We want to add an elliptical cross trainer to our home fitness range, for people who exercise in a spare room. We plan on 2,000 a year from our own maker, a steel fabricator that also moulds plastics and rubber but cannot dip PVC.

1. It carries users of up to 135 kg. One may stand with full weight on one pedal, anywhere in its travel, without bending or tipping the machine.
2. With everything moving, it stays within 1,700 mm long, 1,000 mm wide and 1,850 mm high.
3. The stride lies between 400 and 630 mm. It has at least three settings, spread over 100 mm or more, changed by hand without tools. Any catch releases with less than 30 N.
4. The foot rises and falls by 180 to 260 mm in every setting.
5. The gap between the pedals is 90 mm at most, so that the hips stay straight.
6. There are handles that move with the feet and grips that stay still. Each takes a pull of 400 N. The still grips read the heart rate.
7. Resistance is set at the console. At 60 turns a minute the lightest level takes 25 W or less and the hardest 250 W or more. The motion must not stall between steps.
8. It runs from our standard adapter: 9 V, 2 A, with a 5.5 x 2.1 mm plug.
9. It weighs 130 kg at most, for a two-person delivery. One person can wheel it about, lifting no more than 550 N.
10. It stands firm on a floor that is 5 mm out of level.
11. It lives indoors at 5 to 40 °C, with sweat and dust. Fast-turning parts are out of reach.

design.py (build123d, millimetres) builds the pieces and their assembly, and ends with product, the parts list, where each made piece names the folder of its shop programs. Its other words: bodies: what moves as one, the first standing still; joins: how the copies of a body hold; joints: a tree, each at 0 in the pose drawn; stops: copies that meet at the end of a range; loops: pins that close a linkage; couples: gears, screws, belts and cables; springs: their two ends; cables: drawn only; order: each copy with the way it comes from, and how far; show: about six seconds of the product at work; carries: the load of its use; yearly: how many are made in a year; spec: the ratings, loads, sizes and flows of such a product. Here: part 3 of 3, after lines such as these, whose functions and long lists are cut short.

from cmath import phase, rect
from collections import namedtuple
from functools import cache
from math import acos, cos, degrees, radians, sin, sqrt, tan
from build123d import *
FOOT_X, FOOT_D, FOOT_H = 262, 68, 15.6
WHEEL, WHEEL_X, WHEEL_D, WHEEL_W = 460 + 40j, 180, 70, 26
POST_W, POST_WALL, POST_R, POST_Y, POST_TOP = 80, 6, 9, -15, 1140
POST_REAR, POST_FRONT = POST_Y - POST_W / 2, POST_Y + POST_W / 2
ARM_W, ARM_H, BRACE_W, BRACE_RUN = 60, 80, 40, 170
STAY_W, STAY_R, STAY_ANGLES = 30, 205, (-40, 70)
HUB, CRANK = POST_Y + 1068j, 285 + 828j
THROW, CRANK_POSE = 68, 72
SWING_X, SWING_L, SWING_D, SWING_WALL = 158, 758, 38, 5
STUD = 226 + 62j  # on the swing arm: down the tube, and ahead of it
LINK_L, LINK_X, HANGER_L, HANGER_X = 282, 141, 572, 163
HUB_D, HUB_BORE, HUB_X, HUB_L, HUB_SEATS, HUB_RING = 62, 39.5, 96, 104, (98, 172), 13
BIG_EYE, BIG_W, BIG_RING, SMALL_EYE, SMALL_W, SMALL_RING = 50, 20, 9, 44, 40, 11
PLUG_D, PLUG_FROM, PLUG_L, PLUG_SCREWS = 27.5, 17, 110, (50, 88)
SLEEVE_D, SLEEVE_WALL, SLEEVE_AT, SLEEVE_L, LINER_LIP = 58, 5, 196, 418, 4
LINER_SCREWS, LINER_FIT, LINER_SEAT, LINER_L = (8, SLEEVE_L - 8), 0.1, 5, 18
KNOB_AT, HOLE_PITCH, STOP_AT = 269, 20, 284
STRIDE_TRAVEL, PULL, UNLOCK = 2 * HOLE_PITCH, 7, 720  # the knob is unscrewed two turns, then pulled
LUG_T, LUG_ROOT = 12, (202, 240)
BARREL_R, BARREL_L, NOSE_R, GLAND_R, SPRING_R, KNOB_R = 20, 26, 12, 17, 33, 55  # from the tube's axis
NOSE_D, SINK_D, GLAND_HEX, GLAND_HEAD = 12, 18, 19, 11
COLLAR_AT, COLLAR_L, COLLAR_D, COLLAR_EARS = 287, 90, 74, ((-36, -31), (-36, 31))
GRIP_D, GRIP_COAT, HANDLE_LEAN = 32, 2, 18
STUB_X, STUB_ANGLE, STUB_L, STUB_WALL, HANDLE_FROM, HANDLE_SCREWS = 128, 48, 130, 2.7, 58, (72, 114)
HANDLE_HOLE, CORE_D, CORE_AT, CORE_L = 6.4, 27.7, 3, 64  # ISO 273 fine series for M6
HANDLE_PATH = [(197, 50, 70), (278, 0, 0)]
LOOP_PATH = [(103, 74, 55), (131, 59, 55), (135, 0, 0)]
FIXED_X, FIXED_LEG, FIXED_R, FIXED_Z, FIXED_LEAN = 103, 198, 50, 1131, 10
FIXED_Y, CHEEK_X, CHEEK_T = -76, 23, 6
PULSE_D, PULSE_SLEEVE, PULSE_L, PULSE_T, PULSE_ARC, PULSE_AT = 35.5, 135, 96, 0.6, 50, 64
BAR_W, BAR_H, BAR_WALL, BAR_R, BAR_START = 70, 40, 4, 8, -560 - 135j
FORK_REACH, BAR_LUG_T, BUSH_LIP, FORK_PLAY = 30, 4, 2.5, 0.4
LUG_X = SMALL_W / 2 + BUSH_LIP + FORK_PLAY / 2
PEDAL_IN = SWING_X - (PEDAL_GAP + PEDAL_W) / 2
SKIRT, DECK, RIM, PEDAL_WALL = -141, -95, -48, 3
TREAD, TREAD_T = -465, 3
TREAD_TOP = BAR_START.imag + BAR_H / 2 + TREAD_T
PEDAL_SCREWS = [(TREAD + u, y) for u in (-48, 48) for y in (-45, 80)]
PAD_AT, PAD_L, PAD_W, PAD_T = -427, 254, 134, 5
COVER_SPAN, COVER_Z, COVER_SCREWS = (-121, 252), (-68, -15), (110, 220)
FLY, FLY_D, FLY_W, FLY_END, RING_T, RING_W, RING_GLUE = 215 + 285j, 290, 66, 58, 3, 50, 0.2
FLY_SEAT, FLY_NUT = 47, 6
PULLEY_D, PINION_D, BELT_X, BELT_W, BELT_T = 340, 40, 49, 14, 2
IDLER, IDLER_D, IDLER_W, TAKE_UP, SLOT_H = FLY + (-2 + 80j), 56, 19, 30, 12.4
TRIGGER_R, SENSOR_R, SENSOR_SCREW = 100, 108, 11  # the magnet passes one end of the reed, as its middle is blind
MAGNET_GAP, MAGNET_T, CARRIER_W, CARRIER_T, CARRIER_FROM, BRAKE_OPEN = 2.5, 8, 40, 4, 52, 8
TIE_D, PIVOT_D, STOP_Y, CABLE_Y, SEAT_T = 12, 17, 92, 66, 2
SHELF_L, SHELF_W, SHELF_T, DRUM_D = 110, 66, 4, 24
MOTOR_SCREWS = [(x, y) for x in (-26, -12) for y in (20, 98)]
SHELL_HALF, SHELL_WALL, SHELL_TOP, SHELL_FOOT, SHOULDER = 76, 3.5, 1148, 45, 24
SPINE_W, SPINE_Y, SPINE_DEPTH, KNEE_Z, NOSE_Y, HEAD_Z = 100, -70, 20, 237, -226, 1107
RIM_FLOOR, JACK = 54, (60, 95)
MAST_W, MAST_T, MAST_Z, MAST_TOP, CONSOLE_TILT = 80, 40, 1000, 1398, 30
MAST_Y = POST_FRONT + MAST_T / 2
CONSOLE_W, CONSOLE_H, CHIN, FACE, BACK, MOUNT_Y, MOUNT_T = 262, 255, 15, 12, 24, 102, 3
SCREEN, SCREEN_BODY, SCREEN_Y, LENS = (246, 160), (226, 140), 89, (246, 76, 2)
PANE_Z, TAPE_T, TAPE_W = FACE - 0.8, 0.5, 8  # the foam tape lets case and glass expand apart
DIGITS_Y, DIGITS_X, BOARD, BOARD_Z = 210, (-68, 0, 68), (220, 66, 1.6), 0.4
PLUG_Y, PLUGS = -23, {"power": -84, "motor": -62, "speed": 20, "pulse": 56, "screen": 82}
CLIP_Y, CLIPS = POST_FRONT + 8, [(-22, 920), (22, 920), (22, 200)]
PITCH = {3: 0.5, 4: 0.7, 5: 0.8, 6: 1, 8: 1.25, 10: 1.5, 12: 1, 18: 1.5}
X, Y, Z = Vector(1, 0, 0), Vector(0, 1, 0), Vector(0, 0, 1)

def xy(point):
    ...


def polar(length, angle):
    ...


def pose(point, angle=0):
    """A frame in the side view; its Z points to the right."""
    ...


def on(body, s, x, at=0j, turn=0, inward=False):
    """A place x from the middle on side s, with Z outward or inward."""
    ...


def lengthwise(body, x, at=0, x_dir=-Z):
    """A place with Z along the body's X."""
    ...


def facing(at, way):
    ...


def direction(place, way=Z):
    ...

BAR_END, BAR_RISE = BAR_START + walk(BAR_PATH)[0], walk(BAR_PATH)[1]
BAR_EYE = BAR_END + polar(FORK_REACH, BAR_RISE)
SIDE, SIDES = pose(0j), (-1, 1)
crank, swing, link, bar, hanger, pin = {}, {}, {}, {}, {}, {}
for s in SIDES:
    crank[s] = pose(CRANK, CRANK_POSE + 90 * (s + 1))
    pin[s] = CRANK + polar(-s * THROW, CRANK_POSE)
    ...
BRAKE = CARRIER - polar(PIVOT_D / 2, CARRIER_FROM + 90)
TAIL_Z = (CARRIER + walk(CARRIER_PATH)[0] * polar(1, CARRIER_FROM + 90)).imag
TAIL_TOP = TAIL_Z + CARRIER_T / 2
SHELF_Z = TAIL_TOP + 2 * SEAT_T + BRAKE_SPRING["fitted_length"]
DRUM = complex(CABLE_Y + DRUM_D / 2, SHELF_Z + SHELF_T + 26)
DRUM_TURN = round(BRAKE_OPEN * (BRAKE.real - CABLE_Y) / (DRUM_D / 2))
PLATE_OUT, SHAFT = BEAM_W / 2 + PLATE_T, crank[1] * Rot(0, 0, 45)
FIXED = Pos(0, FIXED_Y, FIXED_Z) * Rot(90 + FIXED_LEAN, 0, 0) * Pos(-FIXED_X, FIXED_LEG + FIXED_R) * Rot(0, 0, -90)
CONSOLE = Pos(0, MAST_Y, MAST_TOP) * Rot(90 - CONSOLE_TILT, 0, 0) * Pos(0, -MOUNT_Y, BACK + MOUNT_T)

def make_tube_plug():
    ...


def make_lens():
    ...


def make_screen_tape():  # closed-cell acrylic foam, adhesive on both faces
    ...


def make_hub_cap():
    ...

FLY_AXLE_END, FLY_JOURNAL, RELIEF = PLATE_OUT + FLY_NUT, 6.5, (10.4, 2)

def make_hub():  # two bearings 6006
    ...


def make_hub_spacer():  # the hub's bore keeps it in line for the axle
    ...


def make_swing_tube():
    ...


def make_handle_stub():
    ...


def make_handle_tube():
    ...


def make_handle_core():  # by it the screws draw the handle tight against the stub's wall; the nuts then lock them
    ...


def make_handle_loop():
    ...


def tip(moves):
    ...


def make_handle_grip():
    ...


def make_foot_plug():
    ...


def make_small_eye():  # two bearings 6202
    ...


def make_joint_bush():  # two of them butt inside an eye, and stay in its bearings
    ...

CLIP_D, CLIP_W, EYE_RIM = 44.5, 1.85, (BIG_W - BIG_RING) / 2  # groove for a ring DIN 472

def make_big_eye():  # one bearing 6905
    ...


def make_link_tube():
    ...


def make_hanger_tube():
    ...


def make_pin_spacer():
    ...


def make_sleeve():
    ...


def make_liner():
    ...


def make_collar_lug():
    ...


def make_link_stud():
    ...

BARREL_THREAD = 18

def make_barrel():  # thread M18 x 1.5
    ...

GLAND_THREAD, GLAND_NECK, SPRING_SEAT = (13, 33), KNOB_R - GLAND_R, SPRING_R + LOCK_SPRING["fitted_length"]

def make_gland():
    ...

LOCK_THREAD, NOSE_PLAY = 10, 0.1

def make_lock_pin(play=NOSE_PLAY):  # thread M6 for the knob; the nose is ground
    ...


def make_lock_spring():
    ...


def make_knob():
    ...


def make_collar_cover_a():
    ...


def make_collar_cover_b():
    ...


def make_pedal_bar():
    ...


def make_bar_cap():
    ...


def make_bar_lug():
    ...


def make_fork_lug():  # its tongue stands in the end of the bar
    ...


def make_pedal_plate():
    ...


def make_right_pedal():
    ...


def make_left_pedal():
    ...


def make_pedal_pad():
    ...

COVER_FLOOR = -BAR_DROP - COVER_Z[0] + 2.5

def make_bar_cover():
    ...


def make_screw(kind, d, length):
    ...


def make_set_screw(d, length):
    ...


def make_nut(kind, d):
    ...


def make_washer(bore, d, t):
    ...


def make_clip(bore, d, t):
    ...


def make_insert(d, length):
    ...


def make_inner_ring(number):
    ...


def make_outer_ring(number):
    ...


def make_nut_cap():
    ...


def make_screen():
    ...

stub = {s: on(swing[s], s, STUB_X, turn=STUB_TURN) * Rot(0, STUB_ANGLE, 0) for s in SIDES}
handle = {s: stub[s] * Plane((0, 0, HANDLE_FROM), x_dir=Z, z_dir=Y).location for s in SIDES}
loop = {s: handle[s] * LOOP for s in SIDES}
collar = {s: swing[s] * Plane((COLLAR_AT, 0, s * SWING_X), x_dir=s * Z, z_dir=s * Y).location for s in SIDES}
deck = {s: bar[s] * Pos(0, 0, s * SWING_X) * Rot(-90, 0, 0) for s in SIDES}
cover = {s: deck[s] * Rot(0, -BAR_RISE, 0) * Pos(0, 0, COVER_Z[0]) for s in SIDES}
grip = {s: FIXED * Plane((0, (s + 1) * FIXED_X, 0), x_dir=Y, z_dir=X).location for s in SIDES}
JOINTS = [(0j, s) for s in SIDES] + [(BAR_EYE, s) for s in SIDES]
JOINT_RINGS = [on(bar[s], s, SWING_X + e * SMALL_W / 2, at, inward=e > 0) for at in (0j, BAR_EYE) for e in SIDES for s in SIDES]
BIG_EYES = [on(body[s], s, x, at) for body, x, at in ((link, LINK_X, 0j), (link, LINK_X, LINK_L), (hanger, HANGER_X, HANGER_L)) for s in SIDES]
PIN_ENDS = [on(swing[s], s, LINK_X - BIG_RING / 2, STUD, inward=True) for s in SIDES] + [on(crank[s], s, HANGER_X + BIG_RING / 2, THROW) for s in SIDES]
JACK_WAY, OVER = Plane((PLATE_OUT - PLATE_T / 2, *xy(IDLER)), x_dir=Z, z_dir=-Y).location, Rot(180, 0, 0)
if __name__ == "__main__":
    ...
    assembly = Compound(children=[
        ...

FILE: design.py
        CONSOLE * Pos(0, DIGITS_Y, PANE_Z) * make_lens(),  # Lens-1
        CONSOLE * Pos(0, SCREEN_Y, PANE_Z - TAPE_T) * make_screen_tape(),  # Screen tape-1
        CONSOLE * Pos(0, SCREEN_Y, PANE_Z) * make_screen(),  # Screen-1

        *[on(swing[s], s, HUB_X) * make_hub() for s in SIDES],  # Hub
        *[on(swing[s], s, x) * make_inner_ring(6006) for x in HUB_SEATS for s in SIDES],  # Hub bearing inner

        *[on(swing[s], s, x) * make_outer_ring(6006) for x in HUB_SEATS for s in SIDES],  # Hub bearing outer
        *[on(swing[s], s, HUB_SEATS[0] + HUB_RING) * make_hub_spacer() for s in SIDES],  # Hub spacer
        *[on(swing[s], s, HUB_X + HUB_L) * make_hub_cap() for s in SIDES],  # Hub cap
        *[lengthwise(swing[s], s * SWING_X) * make_swing_tube() for s in SIDES],  # Swing tube
        *[stub[s] * make_handle_stub() for s in SIDES],  # Handle stub
        *[handle[s] * make_handle_tube() for s in SIDES],  # Handle tube
        *[stub[s] * Pos(0, 0, HANDLE_FROM + CORE_AT) * make_handle_core() for s in SIDES],  # Handle core
        *[loop[s] * make_handle_loop() for s in SIDES],  # Handle loop
        *[handle[s] * make_handle_grip() for s in SIDES],  # Handle grip
        *[at * make_tube_plug() for s in SIDES for at in (handle[s] * tip(HANDLE_PATH), loop[s] * tip(LOOP_PATH), grip[s] * OVER)],  # Tube plug
        *[stub[s] * facing((0, s * SWING_D / 2, z), s * Y) * make_screw("ISO7380", 6, 45) for z in HANDLE_SCREWS for s in SIDES],  # Handle screw
        *[stub[s] * facing((0, -s * SWING_D / 2, z), -s * Y) * make_nut("ISO10511", 6) for z in HANDLE_SCREWS for s in SIDES],  # Handle nut

        *[lengthwise(swing[s], s * SWING_X, SWING_L - PLUG_FROM) * Rot(0, 180, 0) * make_foot_plug() for s in SIDES],  # Swing foot
        *[swing[s] * facing((SWING_L - z, SWING_D / 2, s * SWING_X), Y) * make_screw("ISO7380", 8, 16) for z in PLUG_SCREWS for s in SIDES],  # Swing screw
        *[on(swing[s], s, SWING_X - SWING_D / 2, STOP_AT, inward=True) * make_screw("ISO4762", 8, 10) for s in SIDES],  # Stop pin

        *[lengthwise(swing[s], s * SWING_X, SLEEVE_AT, s * Z) * make_sleeve() for s in SIDES],  # Sleeve

        *[lengthwise(swing[s], s * SWING_X, SLEEVE_AT + at, -s * Z) * end * make_liner() for at, end in ((0, OVER), (SLEEVE_L, Pos())) for s in SIDES],  # Liner
        *[on(swing[s], s, SWING_X - SLEEVE_D / 2, SLEEVE_AT + z, inward=True) * make_set_screw(3, 8) for z in LINER_SCREWS for s in SIDES],  # Liner screw
        *[on(swing[s], 1, s * SWING_X, STUD) * make_collar_lug() for s in SIDES],  # Collar lug
        *[on(swing[s], s, SWING_X + LUG_T / 2 + 3, STUD, inward=True) * make_link_stud() for s in SIDES],  # Link stud
        *[on(swing[s], s, SWING_X + BARREL_R, KNOB_AT) * make_barrel() for s in SIDES],  # Barrel
        *[on(swing[s], s, SWING_X + GLAND_R, KNOB_AT) * make_gland() for s in SIDES],  # Gland
        *[on(swing[s], s, SWING_X + NOSE_R, KNOB_AT) * make_lock_pin() for s in SIDES],  # Lock pin
        *[on(swing[s], s, SWING_X + SPRING_R, KNOB_AT) * make_lock_spring() for s in SIDES],  # Lock spring
        *[on(swing[s], s, SWING_X + KNOB_R, KNOB_AT) * make_knob() for s in SIDES],  # Knob
        *[on(swing[s], s, SWING_X + KNOB_R + GLAND_HEAD, KNOB_AT, inward=True) * make_insert(6, LOCK_THREAD) for s in SIDES],  # Knob insert
        *[collar[s] * make_collar_cover_a() for s in SIDES],  # Collar cover A
        *[collar[s] * OVER * make_collar_cover_b() for s in SIDES],  # Collar cover B
        *[collar[s] * facing((*at, -3 * s), -s * Z) * make_screw("ISO4762", 3, 12) for at in COLLAR_EARS for s in SIDES],  # Collar screw
        *[collar[s] * Pos(*at, 3 * s) * Rot(90 - 90 * s, 0, 30) * make_nut("ISO10511", 3) for at in COLLAR_EARS for s in SIDES],  # Collar nut

        *[lengthwise(link[s], s * LINK_X, 0, Y) * make_link_tube() for s in SIDES],  # Link tube
        *[lengthwise(hanger[s], s * HANGER_X, 0, Y) * make_hanger_tube() for s in SIDES],  # Hanger tube
        *[at * Pos(0, 0, -BIG_W / 2) * make_big_eye() for at in BIG_EYES],  # Big eye
        *[at * Pos(0, 0, -BIG_RING / 2) * make_inner_ring(6905) for at in BIG_EYES],  # Eye bearing inner
        *[at * Pos(0, 0, -BIG_RING / 2) * make_outer_ring(6905) for at in BIG_EYES],  # Eye bearing outer
        *[at * Pos(0, 0, BIG_RING / 2 + 0.05) * make_clip(37.5, CLIP_D, 1.75) for at in BIG_EYES],  # Eye clip
        *[on(crank[s], s, LINK_X + BIG_RING / 2, THROW) * make_pin_spacer() for s in SIDES],  # Pin spacer
        *[at * make_washer(8.4, 30, 4) for at in PIN_ENDS],  # Pin washer
        *[at * Pos(0, 0, 4) * make_screw("ISO7380", 8, 16) for at in PIN_ENDS],  # Pin screw
        *[on(bar[s], s, SWING_X - SMALL_W / 2) * make_small_eye() for s in SIDES],  # Small eye
        *[on(bar[s], s, SWING_X - SMALL_W / 2, BAR_EYE) * make_small_eye() for s in SIDES],  # Hanger eye
        *[at * make_inner_ring(6202) for at in JOINT_RINGS],  # Joint bearing inner
        *[at * make_outer_ring(6202) for at in JOINT_RINGS],  # Joint bearing outer
        *[at * Pos(0, 0, -BUSH_LIP) * make_joint_bush() for at in JOINT_RINGS],  # Joint bush
        *[on(bar[s], s, SWING_X + LUG_X + BAR_LUG_T, at) * make_screw("ISO4017", 10, 70) for at, s in JOINTS],  # Joint bolt
        *[on(bar[s], s, SWING_X - LUG_X - BAR_LUG_T, at, inward=True) * make_nut("ISO10511", 10) for at, s in JOINTS],  # Joint nut
        *[on(bar[s], s, SWING_X + e * (LUG_X + BAR_LUG_T), inward=e < 0) * make_nut_cap() for e in SIDES for s in SIDES],  # Nut cap

        *[on(bar[s], 1, s * SWING_X, BAR_START) * make_pedal_bar() for s in SIDES],  # Pedal bar
        *[lengthwise(bar[s] * Pos(*xy(BAR_START)), s * SWING_X) * OVER * make_bar_cap() for s in SIDES],  # Bar cap
        *[on(bar[s], 1, s * SWING_X + e * (LUG_X + BAR_LUG_T / 2), 0j, BAR_RISE) * make_bar_lug() for e in SIDES for s in SIDES],  # Bar lug
        *[on(bar[s], 1, s * SWING_X + e * (LUG_X + BAR_LUG_T / 2), BAR_EYE, BAR_RISE) * make_fork_lug() for e in SIDES for s in SIDES],  # Fork lug
        *[deck[s] * Pos(TREAD, 0, TREAD_TOP - TREAD_T / 2) * Rot(90 - 90 * s, 0, 0) * make_pedal_plate() for s in SIDES],  # Pedal plate
        deck[-1] * make_left_pedal(),  # Left pedal-1
        deck[1] * make_right_pedal(),  # Right pedal-1
        *[deck[s] * facing((u, s * y, TREAD_TOP - TREAD_T), -Z) * make_screw("TAPPING", 4.8, 16) for u, y in PEDAL_SCREWS for s in SIDES],  # Pedal screw
        *[deck[s] * Pos(PAD_AT, s * PEDAL_IN, DECK) * make_pedal_pad() for s in SIDES],  # Pedal pad
        *[cover[s] * make_bar_cover() for s in SIDES],  # Bar cover
        *[cover[s] * Pos(u, 0, COVER_FLOOR) * make_screw("ISO7380", 3, 6) for u in COVER_SCREWS for s in SIDES],  # Cover screw
    ])


# ---------------------------------------------------------------- the product

BLACK, GREY, PLASTIC, ZINC, BARE = "#2b2b33 paint", "#56565b paint", "#2b2b33 plastic", "zinc steel", "steel"
S235, S355, FREE, ALLOY = "mild steel S235", "structural steel S355", "free-cutting steel 11SMnPb30", "alloy steel 42CrMo4"
MADE = [
    (S235, BLACK, "Beam plate, Cover tab, Cover stay, Flywheel plate, Jack block, Motor shelf, Wheel cheek, Mast, Console plate, Barrel, Fixed grip"),
    (S355, BLACK, "Beam, Rear stabiliser, Front stabiliser, Sole plate, Post, Crank beam, Brace, Bearing housing, Pivot axle, Crank, Crank pin, Sleeve, Collar lug, Link stud, "
                  "Link tube, Hanger tube, Big eye, Pedal bar, Bar lug, Fork lug, Pedal plate, Grip cheek, Handle tube, Handle core, Handle loop"),
    (S355, GREY, "Hub, Swing tube, Handle stub, Swing foot, Small eye"), (S355, ZINC, "End plate"),
    (S235, ZINC, "Magnet carrier, Carrier tube, Hub spacer, Shaft spacer, Pin spacer"),
    (FREE, ZINC, "Flywheel axle, Idler bush, Idler roller, Tie rod, Wheel bush, Joint bush, Gland"), ("steel C45", ZINC, "Pulley hub"),
    (ALLOY, "blackened steel", "Crankshaft"), ("steel C45", "nickel", "Lock pin"), ("cast iron", "dark grey paint", "Flywheel"),
    ("aluminium 5052-H32", "aluminium", "Brake ring"), ("spring steel", BARE, "Brake spring, Lock spring"), ("stainless steel 304", "stainless steel", "Pulse plate"),
    ("ABS", PLASTIC, "Left shell, Right shell, Spine cover, Head cover, Beam boot, Crank disc, Console front, Console back, "
                     "Collar cover A, Collar cover B, Bar cover"),
    ("rubber EPDM", "#56565b plastic", "Hub cap"), ("rubber EPDM", PLASTIC, "Stabiliser cap, Bar cap, Tube plug, Mast boot, Hub collar, Grip collar, Handle grip"), ("PP", PLASTIC, "Left pedal, Right pedal"),
    ("PA6-GF30", PLASTIC, "Lifting handle, Crank pulley"), ("PA6", PLASTIC, "Knob, Spring seat"), ("acetal (POM)", PLASTIC, "Liner"),
    ("PA6", "#56565b plastic", "Transport wheel"), ("rubber EPDM", "black rubber", "Pedal pad, Grip sleeve"), ("acrylic", "clear", "Lens"), ("FR4", "black plastic", "Console board"),
    ("foam", "black rubber", "Screen tape")]
STANDARD = {
    "ISO4762 M3x10": "Sensor screw", "ISO4762 M3x12": "Collar screw", "ISO4762 M4x12": "Motor screw", "ISO4762 M6x10": "Mast screw", "ISO4762 M8x10": "Stop pin",
    "ISO4762 M8x16": "Base screw", "ISO4762 M10x40": "Pinch screw", "ISO7380 M3x6": "Cover screw", "ISO7380 M4x10": "Boot screw, Stay screw", "ISO7380 M4x20": "Rim screw",
    "ISO7380 M5x10": "Console screw, Lifting screw", "ISO7380 M5x12": "Disc screw", "ISO7380 M6x10": "Pulley screw", "ISO7380 M6x16": "Tie screw", "ISO7380 M6x45": "Handle screw",
    "ISO7380 M8x16": "Pin screw, Swing screw, Idler screw", "ISO7380 M8x45": "Wheel screw",
    "ISO7380 M10x25": "End screw", "ISO4017 M5x50": "Jack screw", "ISO4017 M10x70": "Joint bolt", "ISO4026 M3x8": "Liner screw",
    "TAPPING 2.9x9.5": "Case screw, Board screw", "TAPPING 4.2x9.5": "Head screw", "TAPPING 4.2x16": "Spine screw, Shell screw", "TAPPING 4.8x16": "Pedal screw",
    "ISO4032 M10": "Foot nut", "ISO4035 M8x1": "Socket nut", "ISO4035 M12x1": "Axle nut", "ISO10511 M3": "Collar nut",
    "ISO10511 M6": "Handle nut", "ISO10511 M8": "Wheel nut", "ISO10511 M10": "Joint nut",
    "INSERT M5x8": "Console insert", "INSERT M6x10": "Knob insert", "MAGNET 10x5": "Sensor magnet", "JACK 5.5x2.1": "Power socket",
    **{f"BEARING {number}": f"{name} bearing inner, {name} bearing outer" for name, number in (("Flywheel", 6902), ("Idler", 6204), ("Joint", 6202))}}


def bought(name, finish, material, grams, *threads):
    return {"bought": name, "finish": finish, "material": material, "grams": grams, "threads": list(threads)}


def thread(male, d, z0, z1, at=(0, 0)):
    return {"male": male, "d": d, "pitch": PITCH[d], "from": [*at, z0], "to": [*at, z1]}


MOTOR = "worm gear motor 9 V 3 W with potentiometer and cable drum"
PIECES = {
    **{name: {"folder": name.lower().replace(" ", "_"), "material": material, "finish": finish} for material, finish, names in MADE for name in names.split(", ")},
    **{name: {"bought": part} for part, names in STANDARD.items() for name in names.split(", ")},
    **{f"{name} bearing {part}": bought(f"ball bearing {kind}", BARE, "steel", round(grams * share)) for part, share in (("inner", 0.35), ("outer", 0.65))
       for name, kind, grams in (("Main", "6207-2RS C3", 290), ("Hub", "6006-2RS", 116), ("Eye", "6905-2RS", 42))},
    "Pin washer": bought("thick washer 8.4 x 30 x 4", ZINC, "steel", 20), "Idler washer": bought("large washer ISO 7093 for M8", ZINC, "steel", 6),
    "Idler clip": {**bought("circlip DIN 471 20 x 1.2", "blackened steel", "spring steel", 1.3), "flexible": True},
    "Eye clip": {**bought("circlip DIN 472 42 x 1.75", "blackened steel", "spring steel", 5), "flexible": True},
    "Cable nipple": bought("screw-on nipple 12 x 6 for a wire rope of 1.5", "brass", "brass", 5),  # it sets the rope's length
    "Cable clip": bought("self-adhesive cable clip for a bundle of 12", "black plastic", "PA6", 2),
    "Rivet nut": bought("steel rivet nut M10", ZINC, "steel", 9, thread(False, 10, 4, 17)),
    "Levelling foot": bought("rubber levelling foot 68 with stud M10", "black rubber", "steel", 110, thread(True, 10, FOOT_H, FOOT_H + 32)),
    "Grip grommet": bought("push-in cable grommet 4 for a hole of 7", "black rubber", "rubber", 0.2),
    "Mast grommet": bought("push-in cable grommet 19 for a hole of 24", "black rubber", "rubber", 2),
    "Nut cap": bought("push-on cap for 16 mm hexagons", PLASTIC, "HDPE", 5), "Key": bought("parallel key DIN 6885 A 10 x 8 x 18", BARE, "steel", 10),
    "Belt": bought("ribbed belt 6 PJ 1753", "black rubber", "rubber", 95), "Brake magnet": bought("ferrite arc magnet Y30 25 x 40 x 8", "dark grey", "ferrite", 39),  # poles alternate
    "Gear motor": bought(MOTOR, "black plastic", "acetal (POM)", 160, *(thread(False, 4, 0, 10, at) for at in MOTOR_SCREWS)),
    "Cable drum": bought(MOTOR, "white plastic", "acetal (POM)", 6), "Speed sensor": bought("reed sensor 32 x 14, 100 V 0.5 A", "black plastic", "ABS", 5),
    "Screen": bought("10 inch serial touch screen 9 V 5 W with Bluetooth", "#16202c plastic", "glass", 420)}
PIECES["Hanger eye"] = {**PIECES["Small eye"], "finish": BLACK}
PIECES["Barrel"]["threads"] = [thread(False, 18, BARREL_L - BARREL_THREAD, BARREL_L)]
PIECES["Gland"]["threads"] = [thread(True, 18, *GLAND_THREAD)]
PIECES["Flywheel axle"]["threads"] = [thread(True, 12, z, z + FLY_AXLE_END - FLY_SEAT - FLY_JOURNAL - RELIEF[1]) for z in (0, FLY_AXLE_END + FLY_SEAT + FLY_JOURNAL + RELIEF[1])]


def of(numbers, names):
    """Copies by number. Of a pair, 1 is on the left and 2 on the right; further pairs follow as 3 and 4, 5 and 6."""
    return [f"{name}-{n}" for name in names.split(", ") for n in ([numbers] if isinstance(numbers, int) else numbers)]


def joined(kind, first, others):
    return [[other, first, kind] for other in others]


def put(copies, way=None, travel=60):
    return {"put": copies} if way is None else {"put": copies, "from": way, "travel": travel}


def unit(name, *steps):
    return {"group": name, "steps": list(steps)}


def rings(numbers, name):
    return of(numbers, f"{name} bearing inner, {name} bearing outer")


def hinge(name, base, moves, at, **more):
    return {"name": name, "type": "hinge", "on": base, "moves": moves, "at": at, "axis": X, **more}


def spot(body, x, at=0j):
    return on(body, 1, x, at).position


def both_sides(joint, value):
    return {f"left {joint}": value, f"right {joint}": value}


bodies = {"frame": [], "crank": of(1, "Crankshaft, Key, Pulley hub, Shaft spacer, Crank pulley, Sensor magnet") + of(range(1, 7), "Pulley screw")
          + of((1, 2), "Main bearing inner, Crank, Crank pin, Pinch screw, Crank disc, Pin spacer") + of(range(1, 7), "Disc screw")
          + of((3, 4), "End plate, End screw, Pin washer, Pin screw") + of(range(3, 7), "Eye bearing inner"),
          "flywheel": of(1, "Flywheel, Brake ring") + of((1, 2), "Flywheel bearing outer"), "idler": of(1, "Idler bearing outer, Idler roller"), "drum": ["Cable drum-1"],
          "carrier": of(1, "Magnet carrier, Carrier tube, Spring seat, Cable nipple") + of(range(1, 7), "Brake magnet")}
joints = [hinge("crank", "frame", "crank", spot(SIDE, 0, CRANK), after=both_sides("stride", 0)),  # it turns with the collars pinned in any of their three holes
          hinge("flywheel", "frame", "flywheel", spot(SIDE, 0, FLY)),
          hinge("idler", "frame", "idler", spot(SIDE, BELT_X, IDLER)),
          hinge("brake", "frame", "carrier", spot(SIDE, 0, BRAKE), range=[-BRAKE_OPEN, 0]),
          hinge("resistance", "frame", "drum", spot(SIDE, 0, DRUM), range=[-DRUM_TURN, 0], holds_by=["Cable drum-1", "Gear motor-1"])]
stops = [{"joint": "brake", "at": at, "between": ["Magnet carrier-1", rod]} for at, rod in ((0, "Tie rod-2"), (-BRAKE_OPEN, "Tie rod-3"))]
springs = [{"copy": "Brake spring-1", "from": ["frame", [0, CABLE_Y, SHELF_Z - SEAT_T]], "to": ["carrier", [0, CABLE_Y, TAIL_TOP + SEAT_T]]}]
loops = []

joins = [*joined("weld", "Beam-1", of((1, 2), "Beam plate, Flywheel plate") + ["Sole plate-1"]), *joined("weld", "Sole plate-1", of(1, "Post, Cover tab")),
         *joined("weld", "Post-1", of(1, "Crank beam, Brace, Pivot axle, Motor shelf") + of((1, 2), "Grip cheek")),
         *joined("weld", "Crank beam-1", of(1, "Brace, Bearing housing")), *joined("weld", "Bearing housing-1", of((1, 2), "Cover stay")), ["Jack block-1", "Flywheel plate-2", "weld"],
         *joined("weld", "Front stabiliser-1", of(range(1, 5), "Wheel cheek")),
         ["Console plate-1", "Mast-1", "weld"], *joined("weld", "Fixed grip-1", of((1, 2), "Grip cheek")), ["Carrier tube-1", "Magnet carrier-1", "weld"],
         *(j for name, n in (("Rear stabiliser-1", (1, 2)), ("Front stabiliser-1", (3, 4)))
           for j in joined("press", name, of(n, "Stabiliser cap")) + joined("crimp", name, of(n, "Rivet nut"))),
         *joined("press", "Bearing housing-1", of((1, 2), "Main bearing outer")), *joined("press", "Crankshaft-1", of((1, 2), "Main bearing inner") + ["Pulley hub-1"]),
         *joined("press", "Flywheel-1", of((1, 2), "Flywheel bearing outer")), ["Brake ring-1", "Flywheel-1", "glue"],
         *joined("clamp", "Crankshaft-1", of((1, 2), "Crank")), ["Idler bearing outer-1", "Idler roller-1", "press"], ["Idler bearing inner-1", "Idler bush-1", "press"], ["Sensor magnet-1", "Crank pulley-1", "glue"],
         *joined("glue", "Magnet carrier-1", of(range(1, 7), "Brake magnet")), *joined("glue", "Post-1", of((1, 2, 3), "Cable clip")),
         ["Grip grommet-1", "Fixed grip-1", "press"], ["Mast grommet-1", "Console plate-1", "press"], ["Mast boot-1", "Mast-1", "press"], *joined("press", "Pivot axle-1", of((1, 2), "Hub collar")),
         *joined("press", "Fixed grip-1", of((1, 2), "Grip sleeve, Grip collar") + of((3, 6), "Tube plug")),
         *joined("press", "Console back-1", of(range(1, 5), "Console insert")), *joined("glue", "Console front-1", of(1, "Lens, Screen tape")), ["Screen-1", "Screen tape-1", "glue"],
         *joined("glue", "Pivot axle-1", of((1, 2), "End screw")), *joined("glue", "Crankshaft-1", of((3, 4), "End screw")),
         *joined("glue", "Pulley hub-1", of(range(1, 7), "Pulley screw")), *joined("glue", "Flywheel axle-1", of((3, 4), "Axle nut"))]

FRONTWARD, CONSOLE_OUT = direction(FIXED, -Z), direction(CONSOLE)
order = [
    put(["Beam-1"]), put(["Beam plate-1"], -Y), put(["Beam plate-2"], Y), put(["Sole plate-1"], Z), put(of(1, "Post, Cover tab"), Z), put(["Crank beam-1"], Y), put(["Brace-1"], Y - Z),
    put(["Bearing housing-1"], Y), *(put(of(k, "Cover stay"), direction(pose(CRANK, a), X)) for k, a in enumerate(STAY_ANGLES, 1)),
    put(["Pivot axle-1"], X, 260), put(["Motor shelf-1"], Y), put(["Flywheel plate-1"], -X), put(["Flywheel plate-2"], X), put(["Jack block-1"], X),
    put(of((1, 2), "Grip cheek"), -Y), put(["Fixed grip-1"], 4 * Z - 3 * Y),
    *(step for name, n, way in (("Rear", (1, 2), -Y), ("Front", (3, 4), Y)) for step in (
        unit(name + " base", put([name + " stabiliser-1"]), *([put(of(range(1, 5), "Wheel cheek"), Y)] if name == "Front" else []),
             put(of(n, "Rivet nut"), -Z), put(of(n, "Foot nut"), -Z), put(of(n, "Levelling foot"), -Z),
             put(of(n[0], "Stabiliser cap"), -X), put(of(n[1], "Stabiliser cap"), X)),
        put([f"@{name} base"], way), put(of((1, 2, 3) if name == "Rear" else (4, 5, 6), "Base screw"), way, 130))),
    put(["Lifting handle-1"], Z - Y), put(of((1, 2), "Lifting screw"), Z),
    put(["Grip grommet-1"], Z), {"put": of((1, 2), "Grip collar"), "along": "Fixed grip-1"}, put(of((1, 2), "Grip sleeve"), direction(FIXED, -X), 150), put(of((3, 6), "Tube plug"), direction(FIXED, -X)),
    put(of((1, 2), "Pulse plate"), FRONTWARD, 20), put(of((3, 4), "Pulse plate"), -FRONTWARD), put(of((1, 2, 3), "Cable clip"), Y, 20),
    put(["Spine cover-1"], -Y), put(of((1, 2), "Spine screw"), Y, 110), put(["Beam boot-1"], Z), put(of((1, 2), "Boot screw"), Z),
    unit("mast", put(["Mast-1"]), put(["Console plate-1"], CONSOLE_OUT), put(["Mast grommet-1"], CONSOLE_OUT), put(["Mast boot-1"], -Z, 220)),
    put(["@mast"], Y), put(of(range(1, 5), "Mast screw"), Y),
    put(["Speed sensor-1"], X), put(of((1, 2), "Sensor screw"), X),
    put(rings(1, "Main"), -X), put(["Crankshaft-1"], X, 150), put(rings(2, "Main"), X, 80), put(["Key-1"], direction(SHAFT, X)), put(["Shaft spacer-1"], -X),
    unit("pulley", put(["Crank pulley-1"]), put(["Sensor magnet-1"], -X), put(["Pulley hub-1"], X), put(of(range(1, 7), "Pulley screw"), -X)), put(["@pulley"], X),
    unit("motor", put(of(1, "Gear motor, Cable drum"))), put(["@motor"], Y, 120), put(of(range(1, 5), "Motor screw"), -Z, 30), put(["Spring seat-2"], -Z, 20),

    unit("idler", put(["Idler roller-1"]), put(rings(1, "Idler"), X), put(["Idler bush-1"], X), put(["Idler clip-1"], -X)), put(["@idler"], -X, 30), put(["Idler washer-1"], X), put(["Idler screw-1"], X),
    {"put": ["Jack screw-1"], "path": [[0, -33, 0], [30, 0, 0]]},
    unit("flywheel", put(["Flywheel-1"]), put(["Brake ring-1"], X, 100), put(rings(1, "Flywheel"), -X), put(["Flywheel axle-1"], X, 150), put(rings(2, "Flywheel"), X),
         put(["Axle nut-1"], -X), put(["Axle nut-2"], X)),
    put(["@flywheel"], Y, 300), {"put": ["Belt-1"], "in_place": "wound"},  # the endless belt hangs on the flywheel's hub as that slides into its slots
    put(["Axle nut-3"], -X), put(["Axle nut-4"], X),
    unit("carrier", put(["Magnet carrier-1"]), put(["Carrier tube-1"], Y - Z), put(of(range(1, 7), "Brake magnet"), -Z, 20), put(["Spring seat-1"], Z),
         put(["Tie rod-1"], X, 130)),

    put(["Tie rod-2"], Z, 70), {"put": ["@carrier"], "path": [[0, 0, 45], [0, 330, 0]]}, put(["Tie rod-3"], Z, 25), put(of((1, 2, 3), "Tie screw"), -X), put(of((4, 5, 6), "Tie screw"), X),
    put(["Brake spring-1"], -X, 90), put(["Cable nipple-1"], -Z, 20),
    *(step for k, s in enumerate(SIDES, 1) for step in (
        unit(f"crank {k}", put(of(k, "Crank")), put(of(k, "Crank pin"), s * X)), put([f"@crank {k}"], s * X), put(of(k + 2, "End plate"), s * X), put(of(k + 2, "End screw"), s * X),
        put(of(k, "Pinch screw"), direction(on(crank[s], s, 0), Y)))),
    unit("right shell", put(["Right shell-1"]), put(["Power socket-1"], X), put(["Socket nut-1"], -X)), put(["@right shell"], X, 200), put(["Left shell-1"], -X, 200),
    put(of(range(1, 5), "Rim screw") + of((1, 2, 3), "Stay screw"), -X, 90), put(of(range(5, 9), "Rim screw") + of((4, 5, 6), "Stay screw") + of(range(1, 5), "Shell screw"), X, 90),
    put(["Head cover-1"], Z), put(of((1, 2), "Head screw"), Z),
    unit("console back", put(["Console back-1"]), put(of(range(1, 5), "Console insert"), -CONSOLE_OUT)),
    put(["@console back"], CONSOLE_OUT, 30), put(of(range(1, 5), "Console screw"), -CONSOLE_OUT, 30),
    unit("console", put(["Console front-1"]), put(["Screen tape-1"], CONSOLE_OUT), put(of(1, "Lens, Screen"), CONSOLE_OUT),
         put(["Console board-1"], -CONSOLE_OUT), put(of(range(1, 7), "Board screw"), -CONSOLE_OUT)),
    put(["@console"], CONSOLE_OUT, 30), put(of(range(1, 5), "Case screw"), -CONSOLE_OUT)]  # the leads are plugged in before it is shut

for k, s, side in ((1, -1, "left"), (2, 1, "right")):
    out, x, both, four = s * X, s * SWING_X, (k, k + 2), range(k, 9, 2)
    down, ahead, up, slope = direction(swing[s], X), direction(swing[s], Y), direction(deck[s]), direction(cover[s])
    pedal, plugs = f"{side.title()} pedal-1", of((3 * k - 2, 3 * k - 1), "Tube plug")
    bodies |= {
        f"{side} swing": of(k, "Hub, Hub cap, Swing tube, Handle stub, Handle tube, Handle core, Handle loop, Handle grip, Swing foot, Stop pin, Small eye") + plugs
        + of(both, "Hub bearing outer, Handle screw, Handle nut, Swing screw, Joint bearing outer"),
        f"{side} collar": of(k, "Sleeve, Collar lug, Link stud, Barrel, Collar cover A, Collar cover B, Eye bearing inner, Pin washer, Pin screw")
        + of(both, "Liner, Liner screw, Collar screw, Collar nut"),
        f"{side} lock": of(k, "Gland"), f"{side} knob": of(k, "Lock pin, Knob, Knob insert"),
        f"{side} link": of(k, "Link tube") + of(both, "Big eye, Eye bearing outer, Eye clip"),
        f"{side} hanger": of(k, "Hanger tube, Hanger eye") + of(k + 4, "Big eye, Eye bearing outer, Eye clip") + of((k + 4, k + 6), "Joint bearing outer"),
        f"{side} pedal": [pedal] + of(k, "Pedal bar, Bar cap, Pedal plate, Pedal pad, Bar cover") + of(four, "Joint bearing inner, Joint bush, Pedal screw")
        + of(both, "Bar lug, Fork lug, Joint bolt, Joint nut, Nut cap, Cover screw"),
        f"{side} wheel": of(k, "Transport wheel")}
    joints += [  # swing, link, pedal and hanger only rock, as far as the crank drives them through the loops
        hinge(f"{side} swing", "frame", f"{side} swing", spot(swing[s], x)),
        {"name": f"{side} stride", "type": "slide", "on": f"{side} swing", "moves": f"{side} collar", "at": spot(swing[s], x, KNOB_AT), "axis": -down,
         "range": [0, STRIDE_TRAVEL], "after": {f"{side} lock": UNLOCK, f"{side} knob": PULL}, "holds_by": of(k, "Lock pin, Swing tube")},
        {"name": f"{side} lock", "type": "screw", "on": f"{side} collar", "moves": f"{side} lock", "at": spot(swing[s], x + s * SPRING_R, KNOB_AT), "axis": out, "pitch": PITCH[18], "range": [0, 360 * BARREL_THREAD / PITCH[18]], "comes_out": True},
        {"name": f"{side} knob", "type": "slide", "on": f"{side} lock", "moves": f"{side} knob", "at": spot(swing[s], x + s * SPRING_R, KNOB_AT), "axis": out, "range": [0, PULL]},
        hinge(f"{side} link", f"{side} collar", f"{side} link", spot(link[s], s * LINK_X)),
        hinge(f"{side} pedal", f"{side} swing", f"{side} pedal", spot(bar[s], x)),
        hinge(f"{side} hanger", f"{side} pedal", f"{side} hanger", spot(hanger[s], x)),
        hinge(f"{side} wheel", "frame", f"{side} wheel", spot(SIDE, s * WHEEL_X, WHEEL))]
    loops += [{"between": [f"{side} {rod}", "crank"], "at": spot(SIDE, s * at, pin[s]), "axis": X} for rod, at in (("link", LINK_X), ("hanger", HANGER_X))]
    stops += [*({"joint": f"{side} stride", "at": at, "between": of(k, "Sleeve, Stop pin")} for at in (0, STRIDE_TRAVEL)),
              {"joint": f"{side} lock", "at": 0, "between": of(k, "Gland, Swing tube")},
              {"joint": f"{side} knob", "at": 0, "between": of(k, "Knob, Gland")}, {"joint": f"{side} knob", "at": PULL, "between": of(k, "Lock pin, Gland")}]
    springs += [{"copy": f"Lock spring-{k}", "from": [f"{side} lock", spot(swing[s], x + s * SPRING_SEAT, KNOB_AT)],
                 "to": [f"{side} knob", spot(swing[s], x + s * SPRING_R, KNOB_AT)]}]
    for kind, first, others in (
            ("weld", "Crank", of(k, "Crank pin")), ("weld", "Hub", of(k, "Swing tube, Handle stub")), ("weld", "Handle tube", of(k, "Handle core, Handle loop")),
            ("weld", "Swing foot", of(k, "Small eye")), ("weld", "Sleeve", of(k, "Collar lug, Barrel")), ("weld", "Collar lug", of(k, "Link stud")),
            ("weld", "Link tube", of(both, "Big eye")), ("weld", "Hanger tube", [f"Hanger eye-{k}", f"Big eye-{k + 4}"]),
            ("weld", "Pedal bar", of(both, "Bar lug, Fork lug") + of(k, "Pedal plate")),
            ("press", "Hub", of(both, "Hub bearing outer") + of(k, "Hub cap")), ("press", "Handle tube", plugs[:1]), ("press", "Handle loop", plugs[1:]),
            ("overmould", "Handle tube", of(k, "Handle grip")), ("glue", "Swing tube", of(k, "Stop pin")), ("press", "Knob", of(k, "Knob insert")),
            ("press", "Sleeve", of(both, "Liner")),  # a light fit; the lip and the set screw hold each liner as well
            ("press", "Pedal bar", of(k, "Bar cap")), ("press", "Joint nut", of(k, "Nut cap")), ("press", "Joint bolt", of(k + 2, "Nut cap")),
            ("glue", "Grip sleeve", of(both, "Pulse plate")),
            ("glue", "Crank pin", of(k + 2, "Pin screw")), ("glue", "Link stud", of(k, "Pin screw")), ("glue", "Swing foot", of(both, "Swing screw")),
            ("glue", "Sleeve", of(both, "Liner screw")), ("glue", "Lock pin", of(k, "Knob insert")),
            ("glue", "Crank", of(range(k, 7, 2), "Disc screw"))):
        joins += joined(kind, f"{first}-{k}", others)
    joins += [[f"Pedal pad-{k}", pedal, "snap"], *([f"Eye bearing outer-{n}", f"Big eye-{n}", "press"] for n in (k, k + 2, k + 4)),
              *([f"Joint bearing outer-{n}", f"Hanger eye-{k}" if n > 4 else f"Small eye-{k}", "press"] for n in four),
              *([f"Joint bush-{n}", f"Joint bearing inner-{n}", "press"] for n in four)]
    order += [
        unit(f"{side} wheel", put(of(k, "Transport wheel")), put(of(k, "Wheel bush"), out)), put([f"@{side} wheel"], Y), put(of(k, "Wheel screw"), out), put(of(k, "Wheel nut"), -out),
        put(of(k, "Crank disc"), out, 110), put(of(range(k, 7, 2), "Disc screw"), out), put(of(k, "Hub collar"), out, 120),
        unit(f"{side} collar", put(of(k, "Sleeve")), put(of(k, "Collar lug"), ahead), put(of(k, "Link stud"), -out), put(of(k, "Barrel"), out),
             put(of(k, "Liner"), -down), put(of(k + 2, "Liner"), down), put(of(both, "Liner screw"), -out)),
        # Each bush is pressed into its bearing on an anvil under the inner ring; the bearing is then pressed in by its outer ring
        *(unit(f"joint {n}", put(rings(n, "Joint")), put(of(n, "Joint bush"), way)) for n, way in zip(four, (-out, out, -out, out))),
        unit(f"{side} foot", put(of(k, "Swing foot")), put(of(k, "Small eye"), down), put([f"@joint {k}"], -out), put([f"@joint {k + 2}"], out)),
        unit(f"{side} link", put(of(k, "Link tube")), put(of(k, "Big eye"), direction(link[s], -X)), put(of(k + 2, "Big eye"), direction(link[s], X)),
             put(rings(k, "Eye"), out), put(rings(k + 2, "Eye"), out), put(of(both, "Eye clip"), out)),
        unit(f"{side} hanger", put(of(k, "Hanger tube")), put(of(k, "Hanger eye"), direction(hanger[s], -X)), put(of(k + 4, "Big eye"), direction(hanger[s], X)),
             put(rings(k + 4, "Eye"), out), put(of(k + 4, "Eye clip"), out), put([f"@joint {k + 4}"], -out), put([f"@joint {k + 6}"], out)),
        unit(f"{side} bar", put(of(k, "Pedal bar")), put(of(both, "Bar lug"), slope), put(of(both, "Fork lug"), direction(cover[s], X)), put(of(k, "Pedal plate"), up),
             put(of(k, "Bar cap"), direction(deck[s], -X)), put(of(k, "Bar cover"), slope, 90), put(of(both, "Cover screw"), slope)),
        unit(f"{side} knob", put(of(k, "Knob")), put(of(k, "Knob insert"), -out)),
        unit(f"{side} lock", put(of(k, "Gland")), put(of(k, "Lock spring"), -out), put(of(k, "Lock pin"), -out, 70), put([f"@{side} knob"], out)),
        unit(f"{side} arm", put(of(k, "Hub")), put(of(k, "Swing tube"), down), put(of(k, "Handle stub"), direction(stub[s])),
             put(rings(k, "Hub"), -out), put(of(k, "Hub spacer"), out, 100), put(rings(k + 2, "Hub"), out),
             put([f"@{side} collar"], down, 580), put(of(k, "Stop pin"), -out),
             *({"put": of(k, f"Collar cover {half}"), "path": [way * 14, down * 40, way * 40]} for half, way in (("A", s * ahead), ("B", -s * ahead))),
             put(of(both, "Collar nut"), ahead), put(of(both, "Collar screw"), -ahead), put([f"@{side} lock"], out),
             put([f"@{side} foot"], down, 110), put(of(both, "Swing screw"), ahead)),
        put([f"@{side} link"], out), put(of(k, "Pin spacer"), out), put([f"@{side} hanger"], out), put(of(k + 2, "Pin washer"), out), put(of(k + 2, "Pin screw"), out),
        put([f"@{side} arm"], out, 120), put(of(k, "End plate"), out), put(of(k, "End screw"), out), put(of(k, "Hub cap"), out), put(of(k, "Pin washer"), -out, 20), put(of(k, "Pin screw"), -out, 25),
        put([f"@{side} bar"], -slope, 70), put(of(both, "Joint bolt"), out, 80), put(of(both, "Joint nut"), -out, 25), put(of(k, "Nut cap"), -out, 25), put(of(k + 2, "Nut cap"), out),
        put([pedal], up), put(of(four, "Pedal screw"), -up, 30), put(of(k, "Pedal pad"), up),
        unit(f"{side} handle", put(of(k, "Handle tube")), put(of(k, "Handle core"), direction(handle[s], -X), 80), put(of(k, "Handle loop"), direction(loop[s], X)),
             put(plugs[:1], direction(handle[s] * tip(HANDLE_PATH)), 25), put(plugs[1:], direction(loop[s] * tip(LOOP_PATH)), 25), {"put": of(k, "Handle grip"), "in_place": "poured"}),
        put([f"@{side} handle"], direction(stub[s]), 90), put(of(both, "Handle screw"), direction(stub[s], s * Y)), put(of(both, "Handle nut"), direction(stub[s], -s * Y))]


def leads(plug, count, route, pin=0):
    """Wires side by side along a route of (point, heading), each to its pin of a plug on the board."""
    x = PLUGS[plug] + pin
    route = [*route, inside_console(x, DIGITS_Y + PLUG_Y - 10, -12, Y), inside_console(x, DIGITS_Y + PLUG_Y, BOARD_Z - BOARD[2], Z)]
    return [{"d": 1.4, "finish": "black rubber", "through": [["frame", Vector(at) + (Z if way == -X else X) * (2 * k + 1 - count), way] for at, way in route]}
            for k in range(count)]


def inside_console(x, y, z, way):
    return (CONSOLE * Pos(x, y, z)).position, direction(CONSOLE, way)


def up_the_mast(x, y):
    return [((x, MAST_Y + 5 + y, MAST_Z), Z), ((x, MAST_Y + 5 + y, MAST_TOP - 30), Z), inside_console(x, MOUNT_Y + y, -BACK, Z), inside_console(x, MOUNT_Y + y + 14, -12, Y)]


def from_grip(s, e):
    """From a pulse plate through the fixed grip, and down beside the post."""
    leg = [((grip[s] * Pos(0, y, z)).position, direction(grip[s], way)) for y, z, way in ((e * PULSE_D / 2, PULSE_AT, -e * Y), (e, PULSE_AT + 20, Z), (e, FIXED_LEG, Z))]
    x = s * (POST_W / 2 + 4) + e
    return [*leg, ((s * (FIXED_X - FIXED_R), FIXED_Y, FIXED_Z), Vector(-s, 0, -0.01)), ((0.8 * s, FIXED_Y + 0.8 * e, FIXED_Z + GRIP_D / 2), Z), ((x / 2, POST_REAR + 8, POST_TOP + 11), Y + s * X),
            ((x + s, POST_Y - 12, POST_TOP), -Z), ((x, POST_Y + 15, HEAD_Z - 5), Y), ((x, MAST_Y + 11, HUB.imag), -Z), ((x, MAST_Y + 11, MAST_Z), -Z), *up_the_mast(s, 6 + e)]


def clipped(clip, y):
    return (CLIPS[clip][0], CLIP_Y + y, CLIPS[clip][1]), Z


MOTOR_TOP, BESIDE = SHELF_Z + SHELF_T + 48, POST_W / 2 - 3
cables = [
    {"d": 1.5, "finish": "steel", "through": [["drum", spot(SIDE, 0, DRUM + polar(DRUM_D / 2, 150)), -Y - 2 * Z], ["frame", [0, CABLE_Y, DRUM.imag], -Z],
                                              ["carrier", [0, CABLE_Y, TAIL_Z - CARRIER_T / 2 - 6], -Z]]},  # the rope winds on the drum
    *leads("power", 2, [((SHELL_HALF - 13.5, *JACK), -X), clipped(2, 0), ((BESIDE, 32, 400), Z), ((BESIDE, 32, 850), Z), clipped(1, -2), *up_the_mast(4, -4)]),
    *leads("motor", 2, [((-19, 56, MOTOR_TOP), Z), ((-BESIDE, 32, MOTOR_TOP + 50), Z), ((-BESIDE, 32, 850), Z), clipped(0, -2), *up_the_mast(-4, -4)], -3),
    *leads("motor", 3, [((-19, 70, MOTOR_TOP), Z), ((-BESIDE, 40, MOTOR_TOP + 50), Z), ((-BESIDE, 40, 850), Z), clipped(0, 2), *up_the_mast(-4, 1)], 2),
    *leads("speed", 2, [((ARM_W / 2 + 3, CRANK.real - SENSOR_R - 16, CRANK.imag), -Y), ((BESIDE, 44, 860), Z), clipped(1, 2), *up_the_mast(4, 1)]),
    *(lead for s in SIDES for e in SIDES for lead in leads("pulse", 1, from_grip(s, e), s * (2 - e))),
    *leads("screen", 4, [inside_console(PLUGS["screen"], SCREEN_Y + 60, PANE_Z - 9, -Z)])]

SHORT, LONG = both_sides("stride", 0), both_sides("stride", STRIDE_TRAVEL)
product = {
    "name": "Elliptical cross trainer", "yearly": 2000, "pieces": PIECES, "bodies": bodies, "joins": joins, "joints": joints, "stops": stops, "loops": loops,
    "couples": [{"follows": "flywheel", "drive": "crank", "between": ["Flywheel-1", "Crank pulley-1"], "belt": "Belt-1"},
                {"follows": "idler", "drive": "crank", "between": ["Idler roller-1", "Crank pulley-1"], "belt": "Belt-1", "crossed": True},
                {"follows": "brake", "drive": "resistance", "ratio": BRAKE_OPEN / DRUM_TURN, "cable": True}],
    "springs": springs, "cables": cables, "order": order,
    "show": [{"light": True, "seconds": 0.3}, {"move": {"crank": 360, **SHORT}, "seconds": 1.5, "steady": True},
             {"move": {"crank": 360, **SHORT, **both_sides("lock", UNLOCK)}, "seconds": 0.4}, {"move": {"crank": 360, **SHORT, **both_sides("knob", PULL)}, "seconds": 0.2},
             {"move": {"crank": 360, **LONG}, "seconds": 0.5}, {"move": {"crank": 360, **LONG, **both_sides("knob", 0)}, "seconds": 0.2},
             {"move": {"crank": 360, **LONG, **both_sides("lock", 0), "resistance": -100}, "seconds": 0.4}, {"move": {"crank": 1080, **LONG}, "seconds": 2.8, "steady": True}],
    "carries": [{"on": ["Left pedal-1"], "newtons": 1500}],
    "spec": {"size": [910, 1345, 1670], "volts": 9, "watts": 18,  # from a fused, double-insulated plug-in adapter of 2 A
             "loads": [{"on": "Handle loop-2", "newtons": 400, "way": [0, -1, 0]}, {"on": "Grip sleeve-2", "newtons": 400, "way": [0, -1, 0]}]}}
